**Product: caged toy mini drone with lights, and its remote**

**Who and why**
- Children from eight, flying indoors. It will hit walls, furniture and hands, so its rotors fly inside a cage.
- It glows in flight and moves away from a hand.

**Market and maker**
- 200,000 sets a year. A cheap toy: cost decides between workable options.
- We are a toy moulder with hand-assembly benches. Our moulds don't reliably fill walls under 0.6 mm, thin edges aside. We can't weld plastics.

**Aircraft**
- At most 130 mm across, 65 mm tall and 45 g.
- 0.09 h (about five minutes) of flight per charge.
- 3.7 V nominal and about 10 W in a hover, to suit our pack testers and flight benches.
- Recharges from a plain 5 V USB lead within 90 minutes, and can't start its rotors while charging.
- Senses a hand 80 mm away, on any side or below.
- A parent can replace a damaged blade with a small screwdriver.

**Remote**
- At most 100 x 80 x 45 mm, for two thumbs.
- Radio reach of 25 m.
- Runs on household batteries. A child can't reach them without a tool, and opening it leaves no loose screw.

**Abuse**
- Aircraft: a 1 m drop, and 10 N pressed down on the top of the cage.
- Remote: 30 N on any button.

**Other**
- Aircraft and remote together at most 150 g, batteries included.
- Toy safety to EN 71-1 and EN IEC 62115.

The designer's answer:

**What the brief asks in numbers**

I budget 118 g for the set: 33 g for the aircraft and 85 g for the remote. The parts add up to more, about 37 g and 92 g, so I size everything for 37 g.
- Weight: 0.037 x 9.81 = 0.36 N, or 0.09 N a rotor.
- A 1 m drop: 0.36 J.
- Flight energy: 10 W x 0.09 h = 0.9 Wh.

**Decisions**

1. **Four rotors, steered by speed alone.** A coaxial pair would use the cage's width better, but it needs a further mechanism to tilt its thrust. Four fixed rotors need none. Two turn each way, so their torques cancel.

2. **A 115 mm cage, not 130 mm.** The rotors stand 32 mm from the centre and sweep 35.9 mm. Neighbouring axes are 45.3 mm apart, which leaves 9.4 mm between tips and about 2.5 mm from a tip to the cage. At 130 mm the rotors could grow to about 42 mm, but the cage would gain some 3 g. Hover power follows weight^1.5 / diameter, so the gain is only about 4%, for a bulkier toy.

3. **Direct-drive brushed motors, 6 x 15 mm.** Brushless motors last longer, but each needs a three-phase driver; these need one transistor each. I estimate a hover at 27,000 rpm and 0.46 mN m, against 0.55 rated. Full throttle at 3.7 V reaches about 31,000 rpm: 0.46 x (31/27)² = 0.61 mN m, above the rating but under the 0.7 peak, so it suits short climbs only. A fresh cell could take it to 34,000 rpm and 0.73 mN m, just over that peak, so the controller reads the cell's voltage and never gives the motors more than they get at 3.7 V.

4. **One lithium pouch of 270 mAh.** It holds 3.7 x 0.27 = 1.0 Wh against 0.9 needed. At 25C it gives 6.75 A; four turning motors take at most 4 x 1.4 = 5.6 A. Its keyed plug has three contacts a pole at 2 A each, so 6 A. The slide switch connects the cell either to the controller's supply or to the charger, so the rotors can't start on charge.

5. **The cage splits at its rim.** A closed cage would trap its mould core. The upper half is an open dome on one core. The lower half carries tub, arms, motor pods and guard rings in one piece. Both are impact polypropylene, whose thin ribs give and whiten in a crash where a stiffer plastic may crack. Dome ribs are 1.15 mm wide and 1.55 mm deep. Four hooks and four screws from below join the halves, and removing the dome bares the propellers.

6. **Motors gripped at two levels.** One grip would let a motor rock. The 6.0 mm can is pressed into 5.90 ±0.04 mm at its foot and again at four pads 10.4 mm higher. Two sprung ears hook 0.55 mm over its top. The leads run in the arm's open channel.

7. **Pressed-on nylon propellers.** A 0.76 mm blind bore, 4 mm deep, grips the 0.8 mm shaft, and the shaft's end sets the height. The blades are 0.62 mm thick, just above our moulding limit.

8. **The light cone is also a sensor window.** A milky polycarbonate cone stands on the body cover and passes through the cage's crown ring. It spreads the light of the board's lamps and covers the upper infrared receiver.

9. **Five emitters, two receivers.** Four sensor boxes at the rim would need leads in four spokes. I put emitters at the rim front and rear only; the two side emitters and the floor one stand on their own legs under the board. Black silicone sleeves shade them. The lower receiver's lens ends at z = 1.4 mm, between heels that end at 0.6 mm, so the heels land first if the arms give.

10. **A remote around three AAA cells.** Two cells give 3.0 V, too little for a 3.3 V regulator without a step-up converter; three give 4.5 V. They lie side by side behind a door with two tongues and one captive screw. The sticks stand 60 mm apart. Four pillars carry the board near the keys. For 30 N on the power key, taking 20 mm of board as a beam 21 mm long loaded 9 mm from one end: 154 N mm / 8.5 mm³ = 18 MPa, low for FR4. A shoulder key bears on its switch through a 1.6 mm web: 30 / (1.6 x 0.95) = 20 MPa. A 1.0 mm web would take 32 MPa, close to what ABS bears.

**How each piece is made**

- Injection moulded: cages (PP); cover, eye rings, switch cap, remote shells, door, stick caps and keys (ABS); cone (PC); propellers (PA6). Straight-pull moulds where possible; slides only for the dome's loops and eyes, the cover's clips and the stick caps' necks. The core pins of the motor seats and propeller bores are ground to size after the first shots.
- Boards: FR4, 0.8 mm for flight and 1.6 mm for the remote, populated and tested before assembly.
- Battery contacts: stamped from 0.2 mm DC01 and nickel-plated. Springs: coiled wire.
- Foam is die-cut and sleeves are cut from tube.
- Bought: motors, cells, connectors, switches, sticks, infrared parts and screws.

**Assembly from above, then the dome**

1. Press in the motors and lay their leads in the arms. Lay the sleeved rim emitters in their troughs.
2. Lay the padded cell between its ribs and drop in the switch cap.
3. Plug the cell into the flight board, lay the board in and solder the motor and eye leads from above.
4. Screw the cone to the cover and stick in the barometer's foam. Clip the cover on, where a peg allows one way round only, and drive four screws.
5. Press on the propellers, each motor backed by a pin through its hollow foot.
6. Press the eye rings into the dome, hook it on and drive four screws from below.
7. Remote: push the caps on the sticks, drop the face keys into the front shell and screw the board in behind them. Fit the contacts and shoulder keys to the rear shell, solder two leads, close the shells, and add cells and door.

**Service:** four screws and four hooks free the dome for a blade change. Changing the cell is a bench repair: dome, propellers and cover come off, and the motor and eye leads are unsoldered so that the board can be lifted off its plug.

**Check against the brief**

| Target | Verdict |
|---|---|
| 130 mm across, 65 mm tall | Met: 115 and 54.6 mm |
| Aircraft 45 g, set 150 g | 37 and 129 g on estimate as drawn, though over my 118 g budget; not shown with the closer ribs, whose weight must be added before release |
| Remote 100 x 80 x 45 mm | Met: about 90 x 68 x 40 mm, sticks tilted |
| 3.7 V, 10 W | Voltage met; about 2.7 A x 3.7 V = 10 W, to be tested |
| 0.09 h flight | To be tested: 0.27 Ah / 2.7 A = 0.10 h to empty, but the controller lands it sooner, at 3.5 V, and it is less with closer ribs |
| Charge in 90 min, no start on charge | Time to be tested: 0.27 / 0.3 = 0.9 h plus taper. Interlock met by the switch |
| Hand sensing, radio reach | To be tested |
| Blade change | To be tested: four screws free the dome, but a parent presses the new propeller on without the bench's backing pin |
| Batteries behind a tool, no loose screw | Met: the screw leaves the shell after 4 mm, and its 2 mm thread can't drop through the door's 1.6 mm hole |
| 10 N on cage, 1 m drop | To be tested |
| 30 N on buttons | To be tested |
| 0.6 mm wall | Met at the blades: 0.62 mm, running out to a 0.22 mm edge |
| No plastic welding | Met: screws, clips and presses |
| EN 71-1, EN IEC 62115 | Missed: a child's finger can reach the blades until both cages have closer ribs; the rest to be tested |
| Cheap | Not costed; to be priced at 200,000 sets a year |

**Weak spots I accept, must watch or must mend**

- The dome's largest windows pass a ball of about 16 mm, with the blades some 12 mm below. A child's finger can reach them. The cage protects walls and palms; the light blades and a stall cut-out only lessen the harm to a finger. Before release both cages need closer ribs, until a child's test finger can't touch a blade from above, below or the side; these add weight and block air, so lift and flight time must be worked out again. The model doesn't have these closer ribs yet: both its cages still have the wider gaps.
- The lift reserve is modest: an estimated 1.35 times the weight at 3.7 V, and less as the cell empties.
- The cone stands 3.7 mm above the dome, so it lands first in an upside-down fall. This stays open: the 1 m drop must be tested that way up too, and if the cone or its two screws give, the cone must be shortened to end below the crown ring's top.

design.py (build123d, millimetres) builds the pieces and their assembly, and ends with product, the parts list, where each made piece names the folder of its shop programs. Its other words: bodies: what moves as one, the first standing still; joins: how the copies of a body hold; joints: a tree, each at 0 in the pose drawn; holds_by: the pair that keeps a setting, or hand, or load; cables: drawn only; order: each copy with the way it comes from, and how far; show: about six seconds of the product at work; set: formed after fitting; beside: lies by the product; yearly: how many are made in a year; spec: the ratings, loads, sizes and flows of such a product; turn: leaves its place by turning; drives: what moves each axis; balances: it walks, flies, swims or balances; tolerances: datums, sizes and fits that matter, by piece. Part 1 of 3:

FILE: design.py
"""Caged toy quadcopter with a light cone, and its two-stick remote. The nose is +y."""

import functools
from math import acos, asin, cos, degrees, radians, sin, tan

from build123d import *


DRAFT, SHUT_OFF = 1, 3
WALL = 1.0
AXES = (0, 90, 180, 270)
DIAGONALS = (45, 135, 225, 315)
SCREW_D, SCREW_L, SCREW_PILOT, SCREW_CLEAR, SCREW_WELL = 1.4, 5, 1.1, 1.7, 3.0

# Dome and its lattice; a node is (radius, angle from the nearest axis)
DOME_R, DOME_TOP, KNEE_R, KNEE_ANGLE = 90, 51, 13.5, 32.5
RIB_W, RIB_H, RIB_EDGE, RIB_DRAFT, RIB_FOOT = 1.15, 1.55, 0.4, 0.6, 28
CROWN_IN, CROWN_OUT = 4.4, 6.6
FORK, OCTAGON, OCTAGON_FOOT = (28.7, 45), (41.3, 13.3), (56, 21.6)
TRAPEZOID, TRAPEZOID_FOOT = (24.9, 15.2), (56, 40)

# Rim; elevations are (across, z) from a diagonal or an axis
RIM_R, RIM_IN, RIM_Z, RIM_BOTTOM, RIM_TOP = 54.1, 52.9, 27.7, 26, 29.6
LOOP_R, LOOP_IN, BUMPER_R, BUMPER_HALF = 54.3, 52.2, 58.2, 9.5
LOOP = [(3.6, 32.7), (8.5, 32), (15.9, 32.7), (18.4, 29.2), (18.4, 26.4), (15.9, 23.3), (8.5, 24.1), (3.6, 22.6)]
LOOP_SLOT = [(3.3, 27.7), (6, 30.2), (14.6, 30.6), (16.8, 27.9), (14.6, 25.1), (6, 25.6)]
LOOP_PINHOLE = (53.2, -10.3)
COLLAR = [(3.4, 32.1), (5.4, 29.2), (5.4, 26.2), (3.4, 23.4)]
COLLAR_FACE, EYE_D = 54.4, 5
EYE_RING_D, EYE_RING_BORE, EYE_RING_FACE = EYE_D + 0.06, 3, COLLAR_FACE + 0.1
EYE_FLANGE_D, EYE_FLANGE_T, EYE_FLANGE_R, EYE_FLAT = 5.7, 0.9, 51.95, 2.55  # inside the collar, with a flat for the gate
CORNER_SCREW_R, CORNER_Z, CORNER_ROOF = 54.4, 22.6, 30.8  # a screw from below in each bumper
HOOKS, HOOK_W, HOOK_BARB, HOOK_Z = (79.3, 100.7, 259.3, 280.7), 3.6, 0.75, 25.7

# Lower cage; a wave is (angle from the x axis, z of the ring's middle)
SEAM_Z = 16.5
TUB_R, TUB_FOOT_R, TUB_Z, FLOOR_Z = 16.9, 16.35, 2.85, 4
TUB_SLOTS, TUB_SLOT_W, TUB_SLOT_TOP = (-26, -13, 0, 13, 26), 1.9, 8.5
RING_W, RING_H = 1.1, 1.7
INNER_RING_R, OUTER_RING_R = 32.7, 43.4
INNER_WAVE = [(0, 16.5), (7, 16.5), (14, 18), (22, 19.4), (30, 19.2), (37, 16.5), (45, 16.5), (53, 16.5), (62, 16.8), (72, 17.5), (83, 18.6), (90, 18.8)]
OUTER_WAVE = [(0, 18.3), (7, 18.8), (14, 20.2), (22, 21), (30, 20.8), (37, 19.6), (45, 18.6), (53, 18.9), (62, 20.8), (72, 23.6), (83, 26.4), (90, 26.6)]
HOOP_IN, HOOP_OUT, HOOP_BOTTOM, HOOP_TOP = 51.5, 52.55, 25.8, 28.9
HOOP = [(14.6, 24.9), (17.2, HOOP_TOP), (38, HOOP_TOP), (38, HOOP_BOTTOM), (17.6, HOOP_BOTTOM), (15.2, 23.1), (5.5, 23.1), (2.6, 20.8)]
STRUT_W = 1.2
STRUT_TOP, STRUT_BOTTOM = [(35.5, 19.2), (44, 20.7), (51.8, 24.6)], [(35.5, 14.6), (44, 16.4), (52.2, 20.2)]
SPOKE_W = 4
SPOKE_TOP, SPOKE_BOTTOM = [(33.2, 16.9), (43.4, 19.1), (51.8, 26.8)], [(33.2, 15.4), (43.4, 17.5), (52.2, 24.4)]
LUG_D, LUG_Z, LUG_SEAT = 5.1, 19.9, 21.3

# Arms and pods
ROTOR_R = 32
ARM_HALF, ARM_TOP, CHANNEL_HALF = 1.9, 19.8, 0.85
ARM = [(16, 11.5), (25, 11.5), (27, 5.4), (30, 5.4), (30, ARM_TOP), (16, ARM_TOP)]
CHANNEL = [(15, 12.6), (25.8, 12.6), (27.8, 6.4), (31, 6.4), (31, 25), (15, 25)]  # the way of the motor leads
POD_R, POD_TOP, EAR_TOP, POD_BORE, POD_WELL_Z = 4.3, 20.6, 24, 5.9, 6.4
GRIP_PADS, GRIP_PAD_W, GRIP_PAD_Z, GRIP_PAD_H = (36, 144, 216, 324), 0.9, 18, 1.6  # they grip the can near its top, as the bore does at its foot
POD_BORE_BAND = [-0.04, 0.04]  # at the foot and over the pads
MOTOR_D, MOTOR_L, MOTOR_Z, SHAFT_D, SHAFT_L = 6, 15, 7.6, 0.8, 5.4
EAR_BARB, EAR_BARB_HALF, EAR_BARB_Z, WINDOW_TOP = 0.55, 0.85, MOTOR_Z + MOTOR_L + 0.15, 9  # a hook in each ear, over the motor
EAR_SLIT_W, EAR_SLIT_ANGLE, EAR_SLIT_Z = 1, 32, 16.8  # a slit beside each ear lets it spring, and lets the wash cool the can

# Wings; a plan is (radius, half width)
WING_ROOT = [(15, 4.4), (22, 3.9)]
SIDE_WING, SENSOR_WING = [*WING_ROOT, (31.4, 2.7)], [*WING_ROOT, (27, 2.6)]
WING_TOP, WING_SCREW_R, WING_LAMP_R = 20.6, 19.7, 23.7
RAMP_START, RAMP_END, RAMP_HALF = 27, 44, 2.6
BOX_START, BOX_END, BOX_HALF, BOX_BOTTOM, BOX_TOP = 44.2, 50.8, 3.7, 24, 31.2
CLIP_R, CLIP_Z, CLIP_BARB = 48.2, 25.9, 0.6  # the barbs under the sensor caps

# Infrared parts, all in the T-1 package; each is placed by the back of its flange
LENS_D, LENS_L, LENS_FLANGE_D, LENS_FLANGE_T, LEG_D, LEG_PITCH = 3, 5.1, 3.8, 1, 0.5, 1.27
SLEEVE_D, SLEEVE_L, SLEEVE_BORE, SLEEVE_SEAT, SLEEVE_ROOM = 5, 5, 2.8, 4.8, 5.3
EMITTER_R = 45.8  # the sleeves end inside the rim, so that the upper cage lifts off past them
SIDE_EYE_R, SIDE_EYE_Z = 11.1, 8.3  # in the tub's wall, looking out under the side wings
FLOOR_EYE, FLOOR_EYE_Z, FLOOR_LIP_Z, FLOOR_LIP_D, FLOOR_COLLAR_Z = (11.5, -4.6), 7.6, 1.5, 3.4, 0.6
BELLY_RECEIVER, RECEIVER_LEGS, RECEIVER_HOLE = (-12, 4.8), 10, 3.6  # its lens stands out under the tub; the second stands in the cone
GUARD_R, GUARD_GAP, GUARD_CORNER = 4.8, 2.8, 0.4  # the heels round that lens, level with the floor emitter's collar

# Power switch with its slider cap, and charging socket
SWITCH_ANGLE, PORT_W, PORT_H, SWITCH_TRAVEL = 204.5, 4.9, 3.6, 1.5
SWITCH_R, SWITCH_KNOB_R, SWITCH_KNOB_W = 12.15, 15.3, 1.3  # the PCM12 pattern
CAP_R, CAP_W, CAP_H, CAP_PLAY = 20, 3.8, 5.5, 0.15
SOCKET_ANGLE = SWITCH_ANGLE - 180

# Cover and cone
COVER_PARTING, COVER_Z, FLANGE_R = 20.1, SEAM_Z + 0.1, 17.6
VENT_R, VENT_W, VENT_ARC = 14.75, 1.5, 17
CONE_Z, CONE_TIP, CONE_SCREW_Y, FLUTE_HALF, FLUTE_BACK = 24.4, 54.6, 6, 2.2, 4.3
CONE = [(8.4, CONE_Z), (8.1, 30.5), (7.2, 36.5), (5.3, 44.7), (4.1, 49.2), (3, 52.4)]
LIGHT_HOLE_R, SPIGOT_R, SPIGOT_H = 6.2, 7.2, 1
CONE_ROOM = [(7.35, CONE_Z), (7.05, 30.4), (6.15, 36.3), (4.25, 44.4), (3.05, 48.9), (2, 52)]

# Propeller; a station is (radius, leading edge, trailing edge, pitch angle)
HUB_D, HUB_Z, HUB_H, HUB_BORE, BLADE_Z = 3.8, 24, 6, 0.76, 4
HUB_BORE_BAND = [-0.04, 0.02]  # the widest bore still grips in damp nylon
BORE_DEPTH = MOTOR_Z + MOTOR_L + SHAFT_L - HUB_Z  # blind: the shaft's end stops the hub 0.9 over the motor's bush
DIMPLE_D, DIMPLE_DEPTH = 0.8, 0.9
BLADE_T = 0.62
BLADE_CAMBER, BLADE_NOSE, BLADE_TAIL, BLADE_EDGE = 0.06, 0.25, 0.85, 0.22  # camber as a share of the chord; the tail runs out to the edge
RIDGE_H, RIDGE_AT = 0.14, 0.4  # the ridge along a blade's back, at a share of the chord
BLADE = [(1, 1.1, -1.2, 30), (4, 1.6, -2.6, 28), (8, 2.4, -3.5, 23), (12, 2.9, -3.6, 18), (14.5, 3, -3.3, 16)]
BLADE_TIP = [BLADE[-1], (16.3, 2.9, -2.7, 15), (17.3, 2.6, -2, 14), (17.9, 1.3, -0.9, 14)]

# Flight board and cell
BOARD_R, BOARD_T, BOARD_HOLE, LEAD_HOLE = 15.3, 0.8, 1.7, 0.6
SIDE_FINGER, SENSOR_FINGER = [(14, 2.9), (22, 2.6), (28, 1.9)], [(14, 2.9), (22, 2.6), (26.6, 1.4)]
KEY_PEG, KEY_PEG_D, KEY_HOLE = (26.2, 0), 1.2, 1.5  # the cover goes on one way round only
MOTOR_PADS, EYE_PADS = [(9.7, 10.5), (8, 11.8)], [(0.7, 25.6), (-0.7, 25.6)]  # solder pads, plus first
SIDE_EYE_PADS, AERIAL_PAD = [(13.6, -0.3), (13.6, -1.9)], (11.5, -1.7)
FLOOR_EYE_PADS = [(FLOOR_EYE[0] + k * LEG_PITCH, FLOOR_EYE[1]) for k in (-1, 1)]
BELLY_RECEIVER_PADS = [(BELLY_RECEIVER[0], BELLY_RECEIVER[1] + k * LEG_PITCH) for k in (-1, 0, 1)]
CONE_RECEIVER_PADS = [(k * LEG_PITCH, 0) for k in (-1, 0, 1)]
CELL_W, CELL_L, CELL_H, CELL_CORNER = 17.5, 25, 9, 1.2  # a pouch of 9 x 17 x 23 with its wrap, and its protection board on the tab end
CELL_RIB_Y, CELL_RIB_H, CELL_PLAY = 9.2, 3, 0.2
CELL_PLUG, PLUG_PITCH, POLE_PINS = (-1.2, -10.3), 1.2, 3  # so many contacts for each pole, with the thermistor's between them
PLUG_HALF = POLE_PINS * PLUG_PITCH
TAPE, TAPE_CORNER, TAPE_T = (17, 21), 2, 0.5
PAD, PAD_T, PAD_Y = (12, 11), 3, 4.5
BAROMETER, FOAM, FOAM_CORNER, FOAM_T, FOAM_SEAT_Z = (0, 11.7), (5, 4), 1, 4, 22


def polar(radius, angle):
    return radius * cos(radians(angle)), radius * sin(radians(angle))


def lean(height, angle=DRAFT):
    return height * tan(radians(angle))


def both_sides(half):
    """An outline from its half at positive first coordinates."""
    return [*half, *[(-a, b) for a, b in reversed(half)]]


def both_edges(half):
    """An outline from its half at positive second coordinates."""
    return [*half, *[(a, -b) for a, b in reversed(half)]]


def around(shape, angles):
    return [shape.rotate(Axis.Z, angle) for angle in angles]


def outline(points, radius=0):
    anticlockwise = sum(a[0] * b[1] - b[0] * a[1] for a, b in zip(points, [*points[1:], points[0]])) > 0
    with BuildSketch() as sketch:
        Polygon(*(points if anticlockwise else points[::-1]), align=None)
        if radius:
            fillet(sketch.vertices(), radius)
    return sketch.sketch


def stroke(start, end, width):
    with BuildSketch() as sketch:
        SlotCenterPoint((Vector(*start) + Vector(*end)) / 2, end, width)
    return sketch.sketch


def turned(profile):
    """A solid of revolution about z, from (radius, z) corners."""
    with BuildPart() as solid:
        revolve(Plane.XZ * outline(profile), Axis.Z)
    return solid.part


def post(radius, z0, z1, at=(0, 0), draft=DRAFT):
    """A round boss or core pin that narrows from z0 to z1."""
    return Pos(*at) * turned([(0, z0), (radius, z0), (radius - lean(abs(z1 - z0), draft), z1), (0, z1)])


def upright(plan, z0, z1, draft=0):
    """A plan drawn from z0 to z1, narrowing on its way."""
    with BuildPart() as solid:
        extrude(plan, abs(z1 - z0), taper=draft)
    return Pos(0, 0, z0) * (solid.part if z1 > z0 else solid.part.mirror(Plane.XY))


def along_x(section, x0, x1):
    """A (y, z) section drawn along x."""
    with BuildPart() as solid:
        extrude(Plane.YZ.offset(x0) * section, x1 - x0, dir=(1, 0, 0))
    return solid.part


def across_y(side, half, middle=0):
    """An (x, z) side view drawn to each side of y = middle."""
    with BuildPart() as solid:
        extrude(Plane.XZ.offset(-middle) * side, half, both=True)
    return solid.part


def brick(x0, x1, y0, y1, z0, z1):
    return Solid.make_box(x1 - x0, y1 - y0, z1 - z0, Plane((x0, y0, z0)))


def bore_x(diameter, x0, x1, z):
    return Solid.make_cylinder(diameter / 2, x1 - x0, Plane((x0, 0, z), z_dir=(1, 0, 0)))


def trough(width, x0, x1, z, top, draft=DRAFT):
    """A round-bottomed notch along x, open upward."""
    with BuildPart() as notch:
        add([bore_x(width, x0, x1, z), along_x(outline(both_sides([(width / 2 + lean(top - z, draft), top), (width / 2, z)])), x0, x1)])
    return notch.part


def ribbon(top, bottom):
    """The face between two smooth curves."""
    with BuildSketch() as sketch:
        with BuildLine():
            Spline(*top)
            Line(top[-1], bottom[-1])
            Spline(*bottom)
            Line(bottom[0], top[0])
        make_face()
    return sketch.sketch


# ---------------------------------------------------------------- upper cage


def dome(sink, edge_r, bottom):
    """All that lies under the dome, sunk by so much, out to a drafted wall at edge_r."""
    big, small = DOME_R - sink, KNEE_R - sink
    knee = Vector(0, DOME_TOP - DOME_R) + Vector(*polar(DOME_R - KNEE_R, 90 - KNEE_ANGLE))
    last = degrees(asin((edge_r - knee.X) / small))
    with BuildPart() as solid:
        with BuildSketch(Plane.XZ):
            with BuildLine():
                crown = CenterArc((0, DOME_TOP - DOME_R), big, 90, -KNEE_ANGLE)
                edge = CenterArc(knee, small, 90 - KNEE_ANGLE, KNEE_ANGLE - last) @ 1
                Polyline(edge, (edge.X + lean(edge.Y - bottom), bottom), (0, bottom), crown @ 0)
            make_face()
        revolve(axis=Axis.Z)
    return solid.part


def rib_swell(radius):
    """What a rib gains a side by its draft, from the dome down to RIB_FOOT."""
    return lean(DOME_TOP - DOME_R + (DOME_R ** 2 - radius ** 2) ** 0.5 - RIB_EDGE - RIB_FOOT, RIB_DRAFT)


def rib_plan(start, end):
    """A round-ended rib between two nodes, drawn at RIB_FOOT."""
    (a, half_a), (b, half_b) = ((Vector(*polar(*node)), RIB_W / 2 + rib_swell(node[0])) for node in (start, end))
    way, flank = (b - a).normalized(), degrees(acos((half_a - half_b) / (b - a).length))
    left, right = way.rotate(Axis.Z, flank), way.rotate(Axis.Z, -flank)
    with BuildSketch() as plan:
        with BuildLine():
            ThreePointArc(a + left * half_a, a - way * half_a, a + right * half_a)
            ThreePointArc(b + right * half_b, b + way * half_b, b + left * half_b)
            for side in (left, right):
                Line(a + side * half_a, b + side * half_b)
        make_face()
    return plan.sketch


def lattice_plan():
    ribs = [((CROWN_OUT - 1, 0), (56, 0)), ((CROWN_OUT - 1, 45), FORK)]
    for side in (1, -1):
        fork, octagon, octagon_foot, trapezoid, trapezoid_foot = ((r, side * a) for r, a in (FORK, OCTAGON, OCTAGON_FOOT, TRAPEZOID, TRAPEZOID_FOOT))
        ribs += [(fork, octagon), (octagon, octagon_foot), (trapezoid, trapezoid_foot)]
    ribs += [((r, a), (r, -a)) for r, a in (OCTAGON, TRAPEZOID)]
    with BuildSketch() as plan:
        Circle(CROWN_OUT + rib_swell(CROWN_OUT))
        add([rib_plan((r0, a0 + turn), (r1, a1 + turn)) for turn in AXES for (r0, a0), (r1, a1) in ribs])
        Circle(CROWN_IN - rib_swell(CROWN_IN), mode=Mode.SUBTRACT)
    return plan.sketch


def lattice_quarter():
    """The ribs between two meridians, with their upper edges rounded."""
    with BuildPart() as quarter:
        add(upright(lattice_plan() & outline([(0, 0), (60, 0), (60, 60), (0, 60)]), RIB_FOOT, DOME_TOP + 1))
        draft([f for f in quarter.faces() if abs(f.normal_at().Z) < 0.5 and min(f.center().X, f.center().Y) > 0.01], Plane.XY.offset(RIB_FOOT), RIB_DRAFT)
        add(dome(0, RIM_R - 0.15, 29.2).rotate(Axis.Z, 180), mode=Mode.INTERSECT)
        tops = [f for f in quarter.faces() if f.geom_type in (GeomType.SPHERE, GeomType.TORUS)]
        flanks = [f for f in quarter.faces() if f not in tops and abs(f.normal_at().Z - lean(1, RIB_DRAFT)) < 0.002]
        edges = {e for f in tops for e in f.edges()} & {e for f in flanks for e in f.edges()}
        fillet(sorted(edges, key=lambda e: tuple(e.center())), RIB_EDGE)
    return quarter.part


def bumper_plan():
    """The loops' outer wall with the bumper's nose, about +x."""
    radius = LOOP_R
    root, end = polar(radius, degrees(asin(BUMPER_HALF / LOOP_R))), polar(radius, 22)
    with BuildSketch() as plan:
        with BuildLine():
            RadiusArc(root, end, -radius)
            Polyline(end, (45, end[1]), (45, -end[1]), (end[0], -end[1]))
            RadiusArc((end[0], -end[1]), (root[0], -root[1]), -radius)
            Polyline((root[0], -root[1]), (BUMPER_R, 0), root)
        make_face()
        fillet(plan.vertices().sort_by(Axis.X)[-1], 6)
    return plan.sketch


def corner_pockets():
    """The room beside and around the screw boss in a bumper."""
    with BuildPart() as room:
        for side in (1, -1):
            add(upright(outline([(50, side * 1.5), (56.1, side * 1.5), (52.6, side * 9), (50, side * 9)]), 20, CORNER_ROOF, DRAFT / 2))
    return room.part


def corner_pilot():
    return post(SCREW_PILOT / 2 + 0.03, CORNER_Z - 1, 28, (CORNER_SCREW_R, 0), 0.6)


def hook_window(top):
    """The way down to a hook's barb, past the band's inner lip."""
    return upright(outline(both_edges([(50, HOOK_W / 2 + 0.1), (RIM_IN, HOOK_W / 2 + 0.1)])), HOOK_Z, top, -SHUT_OFF)


def eye_hole(reach):
    mouth = EYE_D / 2 + 0.15
    return Pos(0, 0, RIM_Z) * turned([(0, 51), (EYE_D / 2, 51), (EYE_D / 2, 54.1), (mouth, 54.3), (mouth, reach), (0, reach)]).rotate(Axis.Y, 90)


def eye_seat():
    """The flat inside a collar on which an eye ring's flange lands; it is open downward."""
    face = EYE_FLANGE_R + EYE_FLANGE_T + 0.03
    with BuildPart() as seat:
        add(trough(EYE_FLANGE_D + 0.3, 51, 54, -RIM_Z, -22).mirror(Plane.XY))
        add(across_y(outline([(50, 21), (face + lean(RIM_Z - 21, 0.6), 21), (face - lean(32 - RIM_Z, 0.6), 32), (50, 32)]), 4), mode=Mode.INTERSECT)
    return seat.part


def loop_slots():
    """The two slots nearest +x."""
    # they flare toward the bumpers, so that one slide along x forms both
    slots = []
    for side in (1, -1):
        with BuildPart() as slot:
            for x in (38.5, 51):
                across = [(x - t * 2 ** 0.5 if t < BUMPER_HALF else LOOP_R * sin(radians(45) - asin(t / LOOP_R)) - lean(x - 48), z + lean(x - 45) * (z - RIM_Z) / 2.5) for t, z in LOOP_SLOT]
                add(Plane.YZ.offset(x) * outline(across, 1.4))
            loft(ruled=True)
        slots.append(slot.part if side > 0 else slot.part.mirror(Plane.XZ))
    return slots


def hooks():
    side = [(RIM_IN + 0.05, 27), (RIM_IN + 0.05, HOOK_Z), (RIM_IN - HOOK_BARB, HOOK_Z), (RIM_IN - HOOK_BARB, HOOK_Z - 0.4), (RIM_IN + 0.1, 24.3), (53.9, 24.3), (53.95, 27)]
    return around(across_y(outline(side), HOOK_W / 2), HOOKS)


@functools.cache
def upper_cage_skin():
    """Lattice, band, loops and collars, before the inside is taken out."""
    with BuildPart() as loop:
        extrude(Plane.XY.offset(RIM_Z) * bumper_plan(), 6, both=True, taper=DRAFT)
        add(along_x(outline(both_sides(LOOP), 2), 40, 60), mode=Mode.INTERSECT)
        add(turned([(LOOP_IN, 20), (60, 20), (60, 29.2), (56.4, 31.8), (54, 32.9), (LOOP_IN - lean(13), 33)]).rotate(Axis.Z, 180), mode=Mode.INTERSECT)
    with BuildPart() as collar:
        add(along_x(outline(both_sides(COLLAR), 1.2), 48, 56))
        add(across_y(outline([(48, 20), (COLLAR_FACE - lean(7.7), 20), (COLLAR_FACE, RIM_Z), (COLLAR_FACE - lean(7.3), 35), (48, 35)]), 8), mode=Mode.INTERSECT)
        add(post(LOOP_IN, 35, 20), mode=Mode.SUBTRACT)
    with BuildPart() as skin:
        add(around(lattice_quarter(), AXES))
        add(turned([(51, RIM_BOTTOM), (RIM_R - lean(1.7), RIM_BOTTOM), (RIM_R, RIM_Z), (RIM_R - lean(1.5), RIM_TOP - 0.4), (RIM_R - 0.4, RIM_TOP), (51, RIM_TOP)]))
        add(around(loop.part, DIAGONALS) + around(collar.part, AXES))
        add(around(post(0.5, 34, 31.6, polar(*LOOP_PINHOLE), 0), DIAGONALS), mode=Mode.SUBTRACT)
    return skin.part


@functools.cache
def make_upper_cage():
    with BuildPart() as cage:
        add(upper_cage_skin())
        add(dome(RIB_H, RIM_IN, 18), mode=Mode.SUBTRACT)
        add(around(hook_window(RIM_TOP + 1), HOOKS), mode=Mode.SUBTRACT)
        add(hooks())
        add(around(corner_pockets(), DIAGONALS), mode=Mode.SUBTRACT)
        add([copy for slot in loop_slots() for copy in around(slot, AXES)], mode=Mode.SUBTRACT)
        add(around(eye_hole(56), (90, 270)) + around(eye_seat(), (90, 270)), mode=Mode.SUBTRACT)
        add(around(corner_pilot(), DIAGONALS), mode=Mode.SUBTRACT)
    return cage.part


def make_eye_ring():
    """The black rim of an eye. It is pressed into its collar from inside and stays with the upper cage; the origin is the back of its flange."""
    length, half, bore = EYE_RING_FACE - EYE_FLANGE_R, EYE_RING_D / 2, EYE_RING_BORE / 2
    with BuildPart() as ring:
        add(turned([(bore, 0), (EYE_FLANGE_D / 2, 0), (EYE_FLANGE_D / 2, EYE_FLANGE_T), (half, EYE_FLANGE_T), (half, length - 0.3), (half - 0.2, length), (bore + 0.3, length), (bore, length - 0.3)]))
        split(bisect_by=Plane.YZ.offset(EYE_FLAT), keep=Keep.BOTTOM)
    return ring.part


# ---------------------------------------------------------------- lower cage


def wavy_ring(radius, wave):
    """A guard ring that rises and falls: four quarters, each cut from its elevation."""
    side = [(radius * sin(radians(a)), z) for a, z in wave if a <= 45]
    end = [(radius * cos(radians(a)), z) for a, z in reversed(wave) if a >= 45]
    quarters = []
    for half, turns in ((side, (0, 180)), (end, (90, 270))):
        middle = [*[(-y, z) for y, z in half[:0:-1]], (0, half[0][1]), *half[1:]]
        with BuildPart() as quarter:
            add(along_x(ribbon([(y, z + RING_H / 2) for y, z in middle], [(y, z - RING_H / 2) for y, z in middle]), 15, 50))
            add(turned([(radius - RING_W / 2, 10), (radius + RING_W / 2, 10), (radius + RING_W / 2, 30), (radius - RING_W / 2, 30)]).rotate(Axis.Z, 180), mode=Mode.INTERSECT)
            add(upright(outline([(0, 0), polar(70, -44.6), polar(70, 44.6)]), 9, 31), mode=Mode.INTERSECT)
        quarters += around(quarter.part, turns)
    return quarters


def hoop():
    """The lower cage's rim, which dips under the slots of the loops."""
    with BuildPart() as ring:
        add(around(along_x(outline(both_sides(HOOP)), 33, 54), DIAGONALS))
        add(around(along_x(outline(both_sides([(5.2, 26), (3.2, 23.8)])), 49, 54), (0, 180)))
        add(turned([(HOOP_IN, 19), (HOOP_OUT, 19), (HOOP_OUT, 30), (HOOP_IN, 30)]), mode=Mode.INTERSECT)
        add(around(brick(50, 53, -1.4, 1.4, 27.6, 30), HOOKS), mode=Mode.SUBTRACT)
    return ring.part


def tub():
    return turned([(0, TUB_Z), (TUB_FOOT_R - 0.7, TUB_Z), (TUB_FOOT_R, TUB_Z + 0.7), (TUB_R, SEAM_Z), (0, SEAM_Z)])


def tower_view(play=0):
    """The stretch of tub wall that rises beside an arm."""
    return outline(both_sides([(2.2 + play, ARM_TOP + play), (3.3 + play, SEAM_Z - 0.4)]))


def wing_side(floor):
    """The side view of a wing's lower half, or of the room over its floor."""
    return outline([(14, 12.2 + floor), (20, 12.7 + floor), (33, 14.6 + floor), (33, 20), (14, 20)])


def ramp_side(below, above, end):
    """The side view of a sensor spoke, between two levels measured from its seam."""
    seam = [(RAMP_START - 1, SEAM_Z), (RAMP_START, SEAM_Z), (RAMP_END, RIM_Z), (end, RIM_Z)]
    return outline([*[(r, z + above) for r, z in seam], *[(r, z + below) for r, z in reversed(seam)]])


def emitter_nest():
    """The room for an eye ring's flange, and for a rim emitter's sleeve, flange and leads."""
    sleeve = EMITTER_R + LENS_FLANGE_T
    return [trough(EYE_FLANGE_D + 0.3, EYE_FLANGE_R - 0.1, 53, RIM_Z, 30), trough(SLEEVE_SEAT, sleeve, EYE_FLANGE_R, RIM_Z, 30),
            bore_x(LENS_FLANGE_D + 0.2, EMITTER_R - 0.05, sleeve + 0.1, RIM_Z), bore_x(3.2, EMITTER_R - 2.3, EMITTER_R, RIM_Z)]


def side_eye_notch():
    """The way down for a side emitter, through the root of the wing and the tub's wall."""
    end = SIDE_EYE_R + LENS_FLANGE_T + SLEEVE_L + 0.1
    with BuildPart() as notch:
        add(trough(SLEEVE_ROOM, 14, 19, SIDE_EYE_Z, SEAM_Z, SHUT_OFF))
        add(across_y(outline([(13, 5), (end, 5), (end + lean(12, SHUT_OFF), 17), (13, 17)]), 4), mode=Mode.INTERSECT)
    return notch.part


def ear_slits():
    """The four slits of a pod."""
    slit = along_x(outline(both_sides([(EAR_SLIT_W / 2 + lean(EAR_TOP - EAR_SLIT_Z, 0.6), EAR_TOP), (EAR_SLIT_W / 2, EAR_SLIT_Z)])), 2, 5)
    return [Pos(ROTOR_R, 0) * copy for copy in around(slit, [ear + side * EAR_SLIT_ANGLE for ear in (90, 270) for side in (1, -1)])]


def cell_ribs():
    """Four ribs with lead-ins that centre the cell."""
    x, top = CELL_W / 2 + CELL_PLAY, FLOOR_Z + CELL_RIB_H
    with BuildPart() as rib:
        add(across_y(outline([(x, 3), (x + lean(CELL_RIB_H), top - 0.7), (x + 0.7, top), (14, top), (14, 3)]), 1))
        add(along_x(outline(both_sides([(0.45 - lean(4), top + 1), (0.45, 3)])), 8, 15), mode=Mode.INTERSECT)
    return [copy for y in (CELL_RIB_Y, -CELL_RIB_Y) for copy in around(Pos(0, y) * rib.part, (0, 180))]


def receiver_guard():
    """Four heels that meet the floor before the belly receiver does when the arms give in a fall. It looks out between them to all four sides."""
    root = TUB_Z + 0.7
    gap = along_x(outline(both_sides([(GUARD_GAP / 2, root), (GUARD_GAP / 2 + lean(root), 0)])), -2 * GUARD_R, 2 * GUARD_R)
    with BuildPart() as guard:
        add(post(GUARD_R, root, FLOOR_COLLAR_Z, BELLY_RECEIVER))
        add([Pos(*BELLY_RECEIVER) * copy for copy in around(gap, (0, 90))], mode=Mode.SUBTRACT)
        add(post(TUB_FOOT_R - 0.1, root, FLOOR_COLLAR_Z), mode=Mode.INTERSECT)
        fillet(guard.edges().filter_by(Plane.XY, reverse=True), GUARD_CORNER)
    return guard.part


def ear_barbs():
    """The two hooks of a pod, with their lead-ins."""
    face = MOTOR_D / 2 - EAR_BARB
    side = [(face, EAR_BARB_Z), (face, EAR_BARB_Z + 0.3), (3.2, EAR_TOP), (3.5, EAR_TOP), (3.5, EAR_BARB_Z)]
    return [Pos(ROTOR_R, 0) * barb for barb in around(along_x(outline(side), -EAR_BARB_HALF, EAR_BARB_HALF), (0, 180))]


def grip_pads():
    """The four pads on a pod's slit walls. They are ramped both ways: the motor slides in over them, and they spring off the mould's core."""
    crest, root, top = POD_BORE / 2, POD_BORE / 2 + 0.25, GRIP_PAD_Z + GRIP_PAD_H
    ramp = POD_TOP - top
    with BuildPart() as pad:
        add(turned([(crest, GRIP_PAD_Z), (root, GRIP_PAD_Z - ramp), (root, POD_TOP), (crest + lean(GRIP_PAD_H, 0.6), top)]).rotate(Axis.Z, 180))
        add(brick(0, POD_R, -GRIP_PAD_W / 2, GRIP_PAD_W / 2, MOTOR_Z, POD_TOP), mode=Mode.INTERSECT)
    return [Pos(ROTOR_R, 0) * copy for copy in around(pad.part, GRIP_PADS)]


def barb_ways():
    """The grooves in a pod's bore, from its windows up to its hooks."""
    face, swell = MOTOR_D / 2 - EAR_BARB - 0.05, lean(EAR_BARB_Z - MOTOR_Z, 2.3)
    with BuildPart() as groove:
        for z, grown in ((MOTOR_Z, swell), (EAR_BARB_Z, 0)):
            add(Pos(0, 0, z) * outline(both_sides([(EAR_BARB_HALF + 0.05 + grown, face - grown), (EAR_BARB_HALF + 0.05 + grown, 4)])))
        loft(ruled=True)
        add(post(3.34, MOTOR_Z - 1, EAR_TOP, draft=0.7), mode=Mode.INTERSECT)
    return [Pos(ROTOR_R, 0) * copy for copy in around(groove.part, (0, 180))]


@functools.cache
def lower_cage_room():
    """The tub's inside with the channels and bores that open from it."""
    with BuildPart() as arm:
        add(across_y(outline(CHANNEL), 2))
        add(along_x(outline(both_sides([(CHANNEL_HALF + lean(6, 0.6), 26), (CHANNEL_HALF - lean(14, 0.6), 6)])), 14, 32), mode=Mode.INTERSECT)
        add(Pos(ROTOR_R, 0) * turned([(0, POD_WELL_Z), (2.1, POD_WELL_Z), (2.15, MOTOR_Z), (POD_BORE / 2, MOTOR_Z), (POD_BORE / 2 + lean(26 - MOTOR_Z, 0.6), 26), (0, 26)]).rotate(Axis.Z, 180))
        add(ear_barbs() + barb_ways() + grip_pads(), mode=Mode.SUBTRACT)
    wings = []
    for plan, turns in ((SIDE_WING, (0, 180)), (SENSOR_WING, (90, 270))):
        tip = plan[-1][0] - WALL * (plan is SIDE_WING)
        with BuildPart() as wing:
            add(upright(outline(both_edges([(r, half - WALL + lean(1)) for r, half in plan[:-1]] + [(tip, plan[-1][1] - WALL + lean(1))])), SEAM_Z + 1, 12, DRAFT))
            add(across_y(wing_side(WALL), 5), mode=Mode.INTERSECT)
            if plan is SENSOR_WING:
                add(across_y(ramp_side(-1.6, 1, RAMP_END + 0.5), RAMP_HALF - WALL - 0.05))
                add(emitter_nest())
            else:
                add(side_eye_notch())
            add(post(1.7, 12, SEAM_Z, (WING_SCREW_R, 0)), mode=Mode.SUBTRACT)
        wings += around(wing.part, turns)
    with BuildPart() as room:
        add(turned([(0, FLOOR_Z), (TUB_FOOT_R - WALL, FLOOR_Z), (TUB_R - WALL, SEAM_Z), (TUB_R - WALL + lean(4.5), 21), (0, 21)]))
        add(around(arm.part, DIAGONALS) + wings)
        add(cell_ribs(), mode=Mode.SUBTRACT)
        add(post(SLEEVE_ROOM / 2 + lean(2.5), FLOOR_Z, FLOOR_LIP_Z, FLOOR_EYE))
        add([post(seat / 2 + 0.3, FLOOR_Z, FLOOR_Z - 0.4, at, 35) for at, seat in ((FLOOR_EYE, SLEEVE_ROOM - 0.1), (BELLY_RECEIVER, RECEIVER_HOLE))])
    return room.part


def port(angle):
    """The notch in the tub's wall for the switch or the charging socket."""
    return along_x(outline(both_sides([(PORT_W / 2 + lean(PORT_H), SEAM_Z), (PORT_W / 2, SEAM_Z - PORT_H)])), 14, 17.5).rotate(Axis.Z, angle)


@functools.cache
def make_lower_cage():
    with BuildPart() as pod:
        add(turned([(0, 0), (1.4, 0), (1.6, 0.3), (1.7, 4.3), (3.2, 5.2), (POD_R - 0.1, 6.9), (POD_R, SEAM_Z), (POD_R - lean(EAR_TOP - SEAM_Z, 1.4), EAR_TOP), (0, EAR_TOP)]))
        add(across_y(outline(both_sides([(0.9, EAR_TOP + 0.1), (1.9, POD_TOP), (5, POD_TOP), (5, -1)])), 5), mode=Mode.INTERSECT)
    with BuildPart() as tower:
        add(turned([(15, 16), (TUB_R - 0.1, 16), (TUB_R, SEAM_Z), (TUB_R - lean(4), 20.5), (15, 20.5)]).rotate(Axis.Z, 180))
        add(along_x(tower_view(), 14, 18), mode=Mode.INTERSECT)
    with BuildPart() as arm:
        add(across_y(outline(ARM), 3))
        add(along_x(outline(both_sides([(ARM_HALF - lean(4), SEAM_Z + 4), (ARM_HALF, SEAM_Z), (ARM_HALF - lean(12), SEAM_Z - 12)])), 15, 31), mode=Mode.INTERSECT)
        add([Pos(ROTOR_R, 0) * pod.part, tower.part, across_y(ribbon(STRUT_TOP, STRUT_BOTTOM), STRUT_W / 2)])
        add(Pos(CORNER_SCREW_R, 0) * turned([(0, LUG_Z), (LUG_D / 2 - 0.15, LUG_Z), (LUG_D / 2, LUG_Z + 0.4), (LUG_D / 2, CORNER_Z), (0, CORNER_Z)]))
    with BuildPart() as side_wing:
        add(upright(outline(both_edges(SIDE_WING)), SEAM_Z, 11, DRAFT))
        add(across_y(wing_side(0), 5), mode=Mode.INTERSECT)
        add([brick(31, SPOKE_TOP[0][0], -SPOKE_W / 2, SPOKE_W / 2, 15.2, SEAM_Z), across_y(ribbon(SPOKE_TOP, SPOKE_BOTTOM), SPOKE_W / 2)])
    with BuildPart() as sensor_wing:
        add(upright(outline(both_edges(SENSOR_WING)), SEAM_Z, 11, DRAFT))
        add(across_y(wing_side(0), 5), mode=Mode.INTERSECT)
        add(across_y(ramp_side(-2.8, 0, BOX_START + 1), RAMP_HALF))
        add(along_x(outline(both_sides([(BOX_HALF, RIM_Z), (BOX_HALF, 25.5), (BOX_HALF - 1.3, BOX_BOTTOM)])), BOX_START, HOOP_OUT - 0.2))
        barb = [(BOX_HALF - 0.5, CLIP_Z), (BOX_HALF + CLIP_BARB, CLIP_Z), (BOX_HALF + CLIP_BARB, CLIP_Z + 0.4), (BOX_HALF, RIM_Z - 0.3), (BOX_HALF - 0.5, RIM_Z - 0.3)]
        add([along_x(outline([(side * y, z) for y, z in barb]), CLIP_R - 1.2, CLIP_R + 1.2) for side in (1, -1)])
    with BuildPart() as cage:
        add(tub())
        add(around(arm.part, DIAGONALS) + around(side_wing.part, (0, 180)) + around(sensor_wing.part, (90, 270)))
        add([*wavy_ring(INNER_RING_R, INNER_WAVE), *wavy_ring(OUTER_RING_R, OUTER_WAVE), hoop()])
        add(post(SLEEVE_ROOM / 2 + WALL, TUB_Z + 0.7, FLOOR_COLLAR_Z, FLOOR_EYE))  # the collar of the floor emitter, whose lip keeps the sleeve in
        add(receiver_guard())
        add(lower_cage_room(), mode=Mode.SUBTRACT)
        add([post(FLOOR_LIP_D / 2, 0, FLOOR_Z, FLOOR_EYE, 0), post(RECEIVER_HOLE / 2, 0, FLOOR_Z, BELLY_RECEIVER, 0)], mode=Mode.SUBTRACT)
        slot = along_x(outline(both_sides([(TUB_SLOT_W / 2 - lean(6.5), TUB_SLOT_TOP), (TUB_SLOT_W / 2, 2)])), 14.4, 18)
        add(around(slot, [end + a for end in (90, 270) for a in TUB_SLOTS]), mode=Mode.SUBTRACT)
        windows = [across_y(outline([(ROTOR_R + x, z) for x, z in both_sides([(1.55, WINDOW_TOP), (1.65, 4)])]), 1.7, side * 3.4) for side in (1, -1)]
        add([copy for window in windows + barb_ways() + ear_slits() for copy in around(window, DIAGONALS)], mode=Mode.SUBTRACT)
        add(around(post(0.58, -1, 7, (ROTOR_R, 0), 0.6), DIAGONALS), mode=Mode.SUBTRACT)  # a pin backs the motor through its foot
        add(around(post(SCREW_PILOT / 2 + 0.04, 11, 17, (WING_SCREW_R, 0), 0.6), AXES), mode=Mode.SUBTRACT)
        add(around(Pos(CORNER_SCREW_R, 0) * turned([(0, 19), (SCREW_WELL / 2, 19), (SCREW_WELL / 2, LUG_SEAT), (SCREW_CLEAR / 2, LUG_SEAT), (SCREW_CLEAR / 2, 23), (0, 23)]), DIAGONALS), mode=Mode.SUBTRACT)
        add([port(SWITCH_ANGLE), port(SOCKET_ANGLE)], mode=Mode.SUBTRACT)
    return cage.part


# ---------------------------------------------------------------- cover and cone


def strap_side(sink):
    """The side view of all under the top of a sensor wing, its strap and its cap."""
    return outline([(14, 14), (14, WING_TOP - sink), (28.4 + sink / 3, WING_TOP - sink), (BOX_START - 0.4 + sink / 3, 30.2 - sink), (BOX_END, 30.2 - sink), (BOX_END, 14)])


def ramp_walls(half, way):
    """The room between two drafted planes that climb with a strap, half apart under its lid; way 1 opens downward, -1 closes."""
    rise = (RIM_Z - SEAM_Z) / (RAMP_END - RAMP_START)
    with BuildPart() as walls:
        for r in (RAMP_START - 2, BOX_START + 0.3):
            z = SEAM_Z + 3 + rise * (r - RAMP_START)
            add(Plane.YZ.offset(r) * outline(both_sides([(half - way * lean(6), z + 6), (half + way * lean(6), z - 6)])))
        loft(ruled=True)
    return walls.part


def cover_room():
    with BuildPart() as room:
        with BuildSketch(Plane.XZ):
            with BuildLine():
                Polyline((8.6, CONE_Z - WALL), (0, CONE_Z - WALL), (0, 15), (TUB_R - WALL + lean(1.5), 15), (TUB_R - WALL - lean(3.4), 19.9), (15.4, 19.9), (13.2, 22.15))
                ThreePointArc((13.2, 22.15), (11, 22.9), (8.6, CONE_Z - WALL))
            make_face()
        revolve(axis=Axis.Z)
    return room.part


def light_hole():
    """The cover's opening into the cone; it leaves a land under each flute."""
    with BuildSketch() as plan:
        Circle(LIGHT_HOLE_R)
        add(around(outline(both_sides([(2.9, 12), (2.9, FLUTE_BACK - 0.9)]), 1.8), (0, 180)), mode=Mode.SUBTRACT)
    return upright(plan.sketch, CONE_Z - 2, CONE_Z + 2)


def cover_fittings():
    """What hangs under the cover's roof: the ribbed bosses of the cone's screws, and the seat of the barometer's foam."""
    roof, foot = CONE_Z - WALL + 0.3, CONE_Z - SCREW_L + 0.6
    with BuildPart() as boss:
        add(along_x(outline([(CONE_SCREW_Y, roof), (CONE_SCREW_Y, foot + 0.4), (7.9, foot + 0.4), (9.6, FOAM_SEAT_Z + 0.2), (10.6, roof - 0.2)]), -1, 1))
        add(across_y(outline(both_sides([(0.53, roof), (0.53 - lean(4), roof - 4)])), 15), mode=Mode.INTERSECT)
        add(post(1.7, roof, foot, (0, CONE_SCREW_Y)))
    return [*around(boss.part, (0, 180)), post(1.6, CONE_Z - 1.15, FOAM_SEAT_Z, BAROMETER)]


def wing_screw_well():
    return post(SCREW_WELL / 2, 22, SEAM_Z + BOARD_T + WALL, (WING_SCREW_R, 0))


def clip_windows(reach):
    return [brick(CLIP_R - 1.4, CLIP_R + 1.4, *sorted((side * BOX_HALF, side * reach)), CLIP_Z - 0.15, 28.8) for side in (1, -1)]


@functools.cache
def make_cover():
    with BuildPart() as shell:
        with BuildSketch(Plane.XZ):
            with BuildLine():
                Polyline((8.6, CONE_Z), (0, CONE_Z), (0, COVER_Z), (TUB_R, COVER_Z), (TUB_R + lean(3.2), 19.8), (FLANGE_R, 19.9), (FLANGE_R, 20.6), (FLANGE_R - 0.3, 20.9), (15.8, 21.1), (15.7, 21.4), (14, 23), (13.7, 23.2))
                ThreePointArc((13.7, 23.2), (11.2, 24), (8.6, CONE_Z))
            make_face()
        revolve(axis=Axis.Z)
    with BuildPart() as groove:
        add(shell.part)
        add(Pos(0, 0, -0.15) * shell.part, mode=Mode.SUBTRACT)
        add(around(Compound([brick(9.4, 13.4, -0.2, 0.2, 22, 25), brick(15.9, 17.2, -0.2, 0.2, 20.6, 22)]), [11.25]), mode=Mode.INTERSECT)
    with BuildSketch() as vent:
        SlotArc(Edge.make_circle(VENT_R, start_angle=22.5 - VENT_ARC / 2, end_angle=22.5 + VENT_ARC / 2), VENT_W)
    with BuildPart() as side_wing:
        plan = outline(both_edges([(r, half + 0.05) for r, half in SIDE_WING]))
        add([upright(plan, COVER_PARTING, COVER_Z, DRAFT), upright(plan, COVER_PARTING, WING_TOP, 30)])
        add(upright(outline(both_edges([(12, 3.6), *[(r, half - WALL) for r, half in SIDE_WING[1:-1]], (SIDE_WING[-1][0] - WALL, SIDE_WING[-1][1] - WALL + 0.1)])), COVER_Z - 0.1, WING_TOP - WALL, DRAFT), mode=Mode.SUBTRACT)
    with BuildPart() as sensor_wing:
        plan = outline(both_edges([(r, half + 0.05) for r, half in SENSOR_WING]))
        add([upright(plan, COVER_PARTING, COVER_Z, DRAFT), upright(plan, COVER_PARTING, WING_TOP, 30)])
        with BuildPart() as strap:
            add(across_y(strap_side(0), RAMP_HALF + 1))
            add(ramp_walls(RAMP_HALF - 0.05, -1), mode=Mode.INTERSECT)
            add(across_y(ramp_side(0.1, 6, BOX_START + 0.5), 3), mode=Mode.INTERSECT)
        add(along_x(outline(both_sides([(BOX_HALF - 0.6, BOX_TOP), (BOX_HALF, BOX_TOP - 0.5), (BOX_HALF, RIM_Z + 0.1)])), BOX_START, CLIP_R - 2.5))
        clip = [(0, BOX_TOP), (BOX_HALF - 0.6, BOX_TOP), (BOX_HALF + 1.15, 30.6), (BOX_HALF + 1.08, 24.6), (BOX_HALF + 0.6, 24.6), (BOX_HALF + 0.15, 25.3), (BOX_HALF + 0.1, 29.7), (BOX_HALF - 0.6, RIM_Z + SLEEVE_SEAT / 2), (0, RIM_Z + SLEEVE_SEAT / 2)]
        add([along_x(outline([(side * y, z) for y, z in clip]), CLIP_R - 2.5, BOX_END) for side in (1, -1)])
        add(clip_windows(6), mode=Mode.SUBTRACT)
        add(upright(outline(both_edges([(12, 3.6), *[(r, half - WALL) for r, half in SENSOR_WING[1:]]])), COVER_Z - 0.1, WING_TOP - WALL, DRAFT), mode=Mode.SUBTRACT)
        add(across_y(strap_side(WALL), RAMP_HALF) & ramp_walls(RAMP_HALF - WALL - 0.2, 1), mode=Mode.SUBTRACT)
        add(emitter_nest()[-1], mode=Mode.SUBTRACT)
        add(upright(Pos(CLIP_R + 0.1, 0) * outline(both_sides([(0.75, 1.3), (0.75, -1.3)]), 0.5), 28, 32), mode=Mode.SUBTRACT)
    with BuildPart() as spigot:
        add(turned([(5, CONE_Z), (SPIGOT_R, CONE_Z), (SPIGOT_R, CONE_Z + SPIGOT_H - 0.3), (SPIGOT_R - 0.3, CONE_Z + SPIGOT_H), (5, CONE_Z + SPIGOT_H)]))
        add(brick(-8, 8, -4, 4, CONE_Z, CONE_Z + SPIGOT_H), mode=Mode.INTERSECT)
    with BuildPart() as cover:
        add(shell.part)
        add([copy for line in groove.solids() for copy in around(line, [22.5 * k for k in range(16)])], mode=Mode.SUBTRACT)
        add(around(Pos(VENT_R + 0.95, 0, 23.2) * Solid.make_sphere(1.55), range(0, 360, 45)), mode=Mode.SUBTRACT)
        add(around(side_wing.part, (0, 180)) + around(sensor_wing.part, (90, 270)))
        add(around(upright(outline(both_edges([(12, 3.55), (18, 3.15)])), COVER_Z - 0.1, WING_TOP - WALL, DRAFT), AXES), mode=Mode.SUBTRACT)
        add(cover_room(), mode=Mode.SUBTRACT)
        add(around(along_x(tower_view(0.1), 14, TUB_R + 1.5), DIAGONALS), mode=Mode.SUBTRACT)
        add(around(upright(vent.sketch, 20.5, 24), range(0, 360, 45)), mode=Mode.SUBTRACT)
        add(spigot.part)
        add(light_hole(), mode=Mode.SUBTRACT)
        add(cover_fittings())
        add(post(KEY_PEG_D / 2, WING_TOP - WALL, SEAM_Z, KEY_PEG, 2))
        add(around(post(SCREW_PILOT / 2 + 0.03, 19, 25, (0, CONE_SCREW_Y), 0.6), (0, 180)), mode=Mode.SUBTRACT)
        seat = SEAM_Z + BOARD_T
        add(around(Pos(WING_SCREW_R, 0) * turned([(0, seat), (2.4, seat), (2.45, 20), (2.35, WING_TOP + 0.5), (0, WING_TOP + 0.5)]), AXES))
        add(around(brick(WING_SCREW_R - 1, WING_SCREW_R + 1, -3.4, 3.4, seat + 0.3, 20), AXES))
        add(around(wing_screw_well(), AXES) + around(post(SCREW_CLEAR / 2, 16, 19, (WING_SCREW_R, 0), 0), AXES), mode=Mode.SUBTRACT)
        add(around(post(0.8, 22, 19, (WING_LAMP_R, 0), 0), AXES), mode=Mode.SUBTRACT)
    return cover.part


def bullet(profile, tip):
    with BuildPart() as solid:
        with BuildSketch(Plane.XZ):
            with BuildLine():
                flank = Spline(*profile)
                TangentArc(flank @ 1, (0.5, tip - 0.05), tangent=flank % 1)
                Polyline((0.5, tip - 0.05), (0, tip), (0, CONE_Z), flank @ 0)
            make_face()
        revolve(axis=Axis.Z)
    return solid.part


def cone_skin():
    """The cone's outside, with the two flutes in which its screws stand."""
    flute = outline(both_sides([(FLUTE_HALF + lean(27), 14), (FLUTE_HALF + lean(27), FLUTE_BACK - lean(27))]), 1.2)
    with BuildPart() as skin:
        add(bullet(CONE, CONE_TIP))
        add(around(upright(flute, CONE_Z + WALL + 27, CONE_Z + WALL, DRAFT), (0, 180)), mode=Mode.SUBTRACT)
        add(around(post(SCREW_CLEAR / 2, 27, CONE_Z, (0, CONE_SCREW_Y), 0), (0, 180)), mode=Mode.SUBTRACT)
    return skin.part


def cone_room():
    with BuildPart() as room:
        add(bullet(CONE_ROOM, CONE_TIP - 1.1))
        add([upright(outline(both_sides([(FLUTE_HALF + 1.1, side * 14), (FLUTE_HALF + 1.1, side * (FLUTE_BACK - 1.05))]), 2.1), CONE_Z - 1, CONE_TIP, -DRAFT) for side in (1, -1)], mode=Mode.SUBTRACT)
    return room.part


@functools.cache
def make_cone():
    with BuildPart() as cone:
        add(cone_skin())
        add(cone_room(), mode=Mode.SUBTRACT)
    return cone.part


# ---------------------------------------------------------------- rotors


def blade_section(station, hand):
    """A cambered aerofoil with a round nose, whose back rises to a ridge and falls to a thin trailing edge."""
    radius, lead, trail, pitch = station
    chord = lead - trail

    def skin(y, rise):
        """A point that stands so far off the blade's hollow face."""
        bow = 4 * BLADE_CAMBER / chord
        slope = lean(1, pitch) + bow * (lead + trail - 2 * y)
        return Vector(hand * y, BLADE_Z - BLADE_T / 2 + lean(y + 0.3, pitch) + bow * (lead - y) * (y - trail) + rise * (1 + slope ** 2) ** 0.5)

    front, ridge, shoulder = lead - BLADE_NOSE, lead - RIDGE_AT * chord, trail + BLADE_TAIL
    with BuildSketch(Plane.YZ.offset(radius)) as section:
        with BuildLine():
            ThreePointArc(skin(front, 0), skin(lead, BLADE_T / 2), skin(front, BLADE_T))
            for foot in (front, shoulder):
                ThreePointArc(skin(foot, BLADE_T), skin((foot + ridge) / 2, BLADE_T + RIDGE_H / 2), skin(ridge, BLADE_T + RIDGE_H))
            Polyline(skin(shoulder, BLADE_T), skin(trail, BLADE_EDGE), skin(trail, 0))
            ThreePointArc(skin(trail, 0), skin((front + trail) / 2, 0), skin(front, 0))
        make_face()
    return section.sketch


def blade(hand):
    with BuildPart() as solid:
        for stations in (BLADE, BLADE_TIP):
            loft([blade_section(station, hand) for station in stations])
    return solid.part

def propeller(hand):
    """hand: 1 lifts when it turns anticlockwise, -1 clockwise."""
    with BuildPart() as rotor:
        add(turned([(0, 0), (HUB_D / 2 - 0.3, 0), (HUB_D / 2, BLADE_Z), (HUB_D / 2 - lean(1.7), HUB_H - 0.3), (HUB_D / 2 - 0.3, HUB_H), (0, HUB_H)]))
        add(around(blade(hand), (0, 180)))
        add(turned([(0, 0), (HUB_BORE / 2 + 0.25, 0), (HUB_BORE / 2, 0.3), (HUB_BORE / 2, BORE_DEPTH), (0, BORE_DEPTH)]), mode=Mode.SUBTRACT)
        add(post(DIMPLE_D / 2, HUB_H, HUB_H - DIMPLE_DEPTH), mode=Mode.SUBTRACT)
    return rotor.part


def make_propeller_a():
    return propeller(-1)


def make_propeller_b():
    return propeller(1)


def make_motor_stator():
    """Can, magnet, bushes and brush cap of a 6 x 15 coreless motor."""
    half = MOTOR_D / 2
    return turned([(0, 0), (half - 0.2, 0), (half, 0.2), (half, MOTOR_L - 0.3), (half - 0.3, MOTOR_L), (1.1, MOTOR_L), (1.1, MOTOR_L + 0.5), (0.43, MOTOR_L + 0.5),
                   (0.43, 4), (2.1, 4), (2.1, 13), (2.7, 13), (2.7, 2), (0.43, 2), (0.43, 1), (0, 1)])


def make_motor_rotor():
    """Shaft, commutator disc and copper cup."""
    half = SHAFT_D / 2
    return turned([(0, 1.05), (half, 1.05), (half, 2.8), (2.55, 2.8), (2.55, 12.6), (2.25, 12.6), (2.25, 3.6), (half, 3.6), (half, MOTOR_L + SHAFT_L - 0.1), (half - 0.1, MOTOR_L + SHAFT_L), (0, MOTOR_L + SHAFT_L)])


# ---------------------------------------------------------------- flight electrics


def flight_board_plan():
    with BuildSketch() as plan:
        Circle(BOARD_R)
        add(around(outline(both_edges(SIDE_FINGER)), (0, 180)) + around(outline(both_edges(SENSOR_FINGER)), (90, 270)))
        fillet([v for v in plan.vertices() if abs(Vector(v).length - BOARD_R) < 0.01], 1)
    return plan.sketch


def make_flight_board():
    with BuildPart() as board:
        extrude(flight_board_plan(), BOARD_T)
        with PolarLocations(WING_SCREW_R, 4):
            Hole(BOARD_HOLE / 2)
        with Locations(KEY_PEG):
            Hole(KEY_HOLE / 2)
        with Locations(*BELLY_RECEIVER_PADS, *CONE_RECEIVER_PADS, *FLOOR_EYE_PADS, *SIDE_EYE_PADS, *[(-x, -y) for x, y in SIDE_EYE_PADS]):
            Hole(LEAD_HOLE / 2)
    return board.part


def make_cell():
    with BuildPart() as cell:
        extrude(outline(both_sides([(CELL_W / 2, CELL_L / 2), (CELL_W / 2, -CELL_L / 2)]), CELL_CORNER), CELL_H)
        fillet(cell.edges().filter_by(Plane.XY), 1)
    return cell.part


def make_cell_socket():
    """Seven-pin socket of 1.2 pitch under the board, mated from below; the leads leave toward +y. Two ribs key the plug."""
    with BuildPart() as socket:
        add(brick(-PLUG_HALF - 1.5, PLUG_HALF + 1.5, -2, 2.5, -1.4, 0))
        add(brick(-PLUG_HALF - 0.85, PLUG_HALF + 0.85, -1.3, 2.5, -1.4, -0.3), mode=Mode.SUBTRACT)
        add([brick(*sorted((side * (PLUG_HALF + 0.5), side * (PLUG_HALF + 0.85))), 1.9, 2.5, -1.4, -0.3) for side in (1, -1)])
    return socket.part


def make_cell_plug():
    with BuildPart() as plug:
        add([brick(-PLUG_HALF - 0.8, PLUG_HALF + 0.8, -1.25, 1.85, -1.55, -0.3), brick(-PLUG_HALF - 0.45, PLUG_HALF + 0.45, 1.85, 2.7, -1.55, -0.3)])
    return plug.part


def make_cell_tape():
    with BuildPart() as tape:
        with BuildSketch():
            RectangleRounded(*TAPE, TAPE_CORNER)
        extrude(amount=TAPE_T)
    return tape.part


def make_cell_pad():
    """Foam that the board squeezes by 0.5, to keep the cell down between its ribs."""
    with BuildPart() as pad:
        with BuildSketch():
            RectangleRounded(*PAD, TAPE_CORNER)
        extrude(amount=PAD_T)
    return pad.part


def make_barometer_foam():
    """Open-cell foam that keeps light and the propellers' gusts off the barometer. Its top is stuck in the cover; the bare underside lies on the sensor's port, which breathes through it."""
    with BuildPart() as foam:
        with BuildSketch():
            RectangleRounded(*FOAM, FOAM_CORNER)
        extrude(amount=FOAM_T)
    return foam.part


def t1_package(*legs):
    """Flange and lens along +z, and each leg through its corners."""
    with BuildPart() as package:
        add(turned([(0, 0), (LENS_FLANGE_D / 2, 0), (LENS_FLANGE_D / 2, LENS_FLANGE_T), (LENS_D / 2, LENS_FLANGE_T), (LENS_D / 2, LENS_L), (0, LENS_L)]))
        fillet(package.edges().sort_by(Axis.Z)[-1], 1.45)
        for corners in legs:
            with BuildLine() as leg:
                FilletPolyline(*corners, radius=0.6) if len(corners) > 2 else Line(*corners)
            sweep(Plane(corners[0]) * Face(Wire.make_circle(LEG_D / 2)), leg.wire())
    return package.part


def straight_legs(places, length):
    return [[(0, k * LEG_PITCH, 0), (0, k * LEG_PITCH, -length)] for k in places]


def make_emitter():
    """For the rim: its legs are cropped, and leads are soldered on."""
    return t1_package(*straight_legs((-1, 1), 2))


def make_floor_emitter():
    return t1_package(*straight_legs((-1, 1), SEAM_Z + BOARD_T + 0.5 - FLOOR_EYE_Z))


def make_side_emitter():
    """Its legs are bent up, toward -x, to reach the board."""
    board = SIDE_EYE_Z - SEAM_Z
    return t1_package(*[[(0, root, 0), (0, root, -1), (-3, root, -1), (board + 1.2, y, x - SIDE_EYE_R), (board - BOARD_T - 0.5, y, x - SIDE_EYE_R)]
                        for root, (x, y) in zip((LEG_PITCH, -LEG_PITCH), SIDE_EYE_PADS)])


def make_sleeve():
    with BuildPart() as sleeve:
        with BuildSketch():
            Circle(SLEEVE_D / 2)
            Circle(SLEEVE_BORE / 2, mode=Mode.SUBTRACT)
        extrude(amount=SLEEVE_L)
    return sleeve.part


def make_receiver():
    return t1_package(*straight_legs((-1, 0, 1), RECEIVER_LEGS + BOARD_T + 0.5))


def make_switch_case():
    """Side-worked slide switch under the board, its knob toward +x."""
    with BuildPart() as case:
        add(brick(SWITCH_R - 1, SWITCH_R + 1.6, -3.35, 3.35, -1.4, 0))
        add(brick(SWITCH_R - 0.3, SWITCH_R + 1.2, -1.7 - SWITCH_TRAVEL / 2, 1.7 + SWITCH_TRAVEL / 2, -1.15, -0.25), mode=Mode.SUBTRACT)
        add(brick(SWITCH_R + 1.2, SWITCH_R + 1.6, -0.75 - SWITCH_TRAVEL / 2, 0.75 + SWITCH_TRAVEL / 2, -1.15, -0.25), mode=Mode.SUBTRACT)
    return case.part


def make_switch_slider():
    with BuildPart() as slider:
        add([brick(SWITCH_R - 0.25, SWITCH_R + 1.15, -1.7, 1.7, -1.1, -0.3), brick(SWITCH_R + 1, SWITCH_KNOB_R, -SWITCH_KNOB_W / 2, SWITCH_KNOB_W / 2, -1.1, -0.3)])
    return slider.part


def switch_fork():
    """The cap's slot for the switch's knob, with its lead-in."""
    half = SWITCH_KNOB_W / 2 + 0.07
    return along_x(outline(both_sides([(half + 0.4, 0), (half, -0.4), (half, -1.35)])), 13.9, SWITCH_KNOB_R + 0.35)
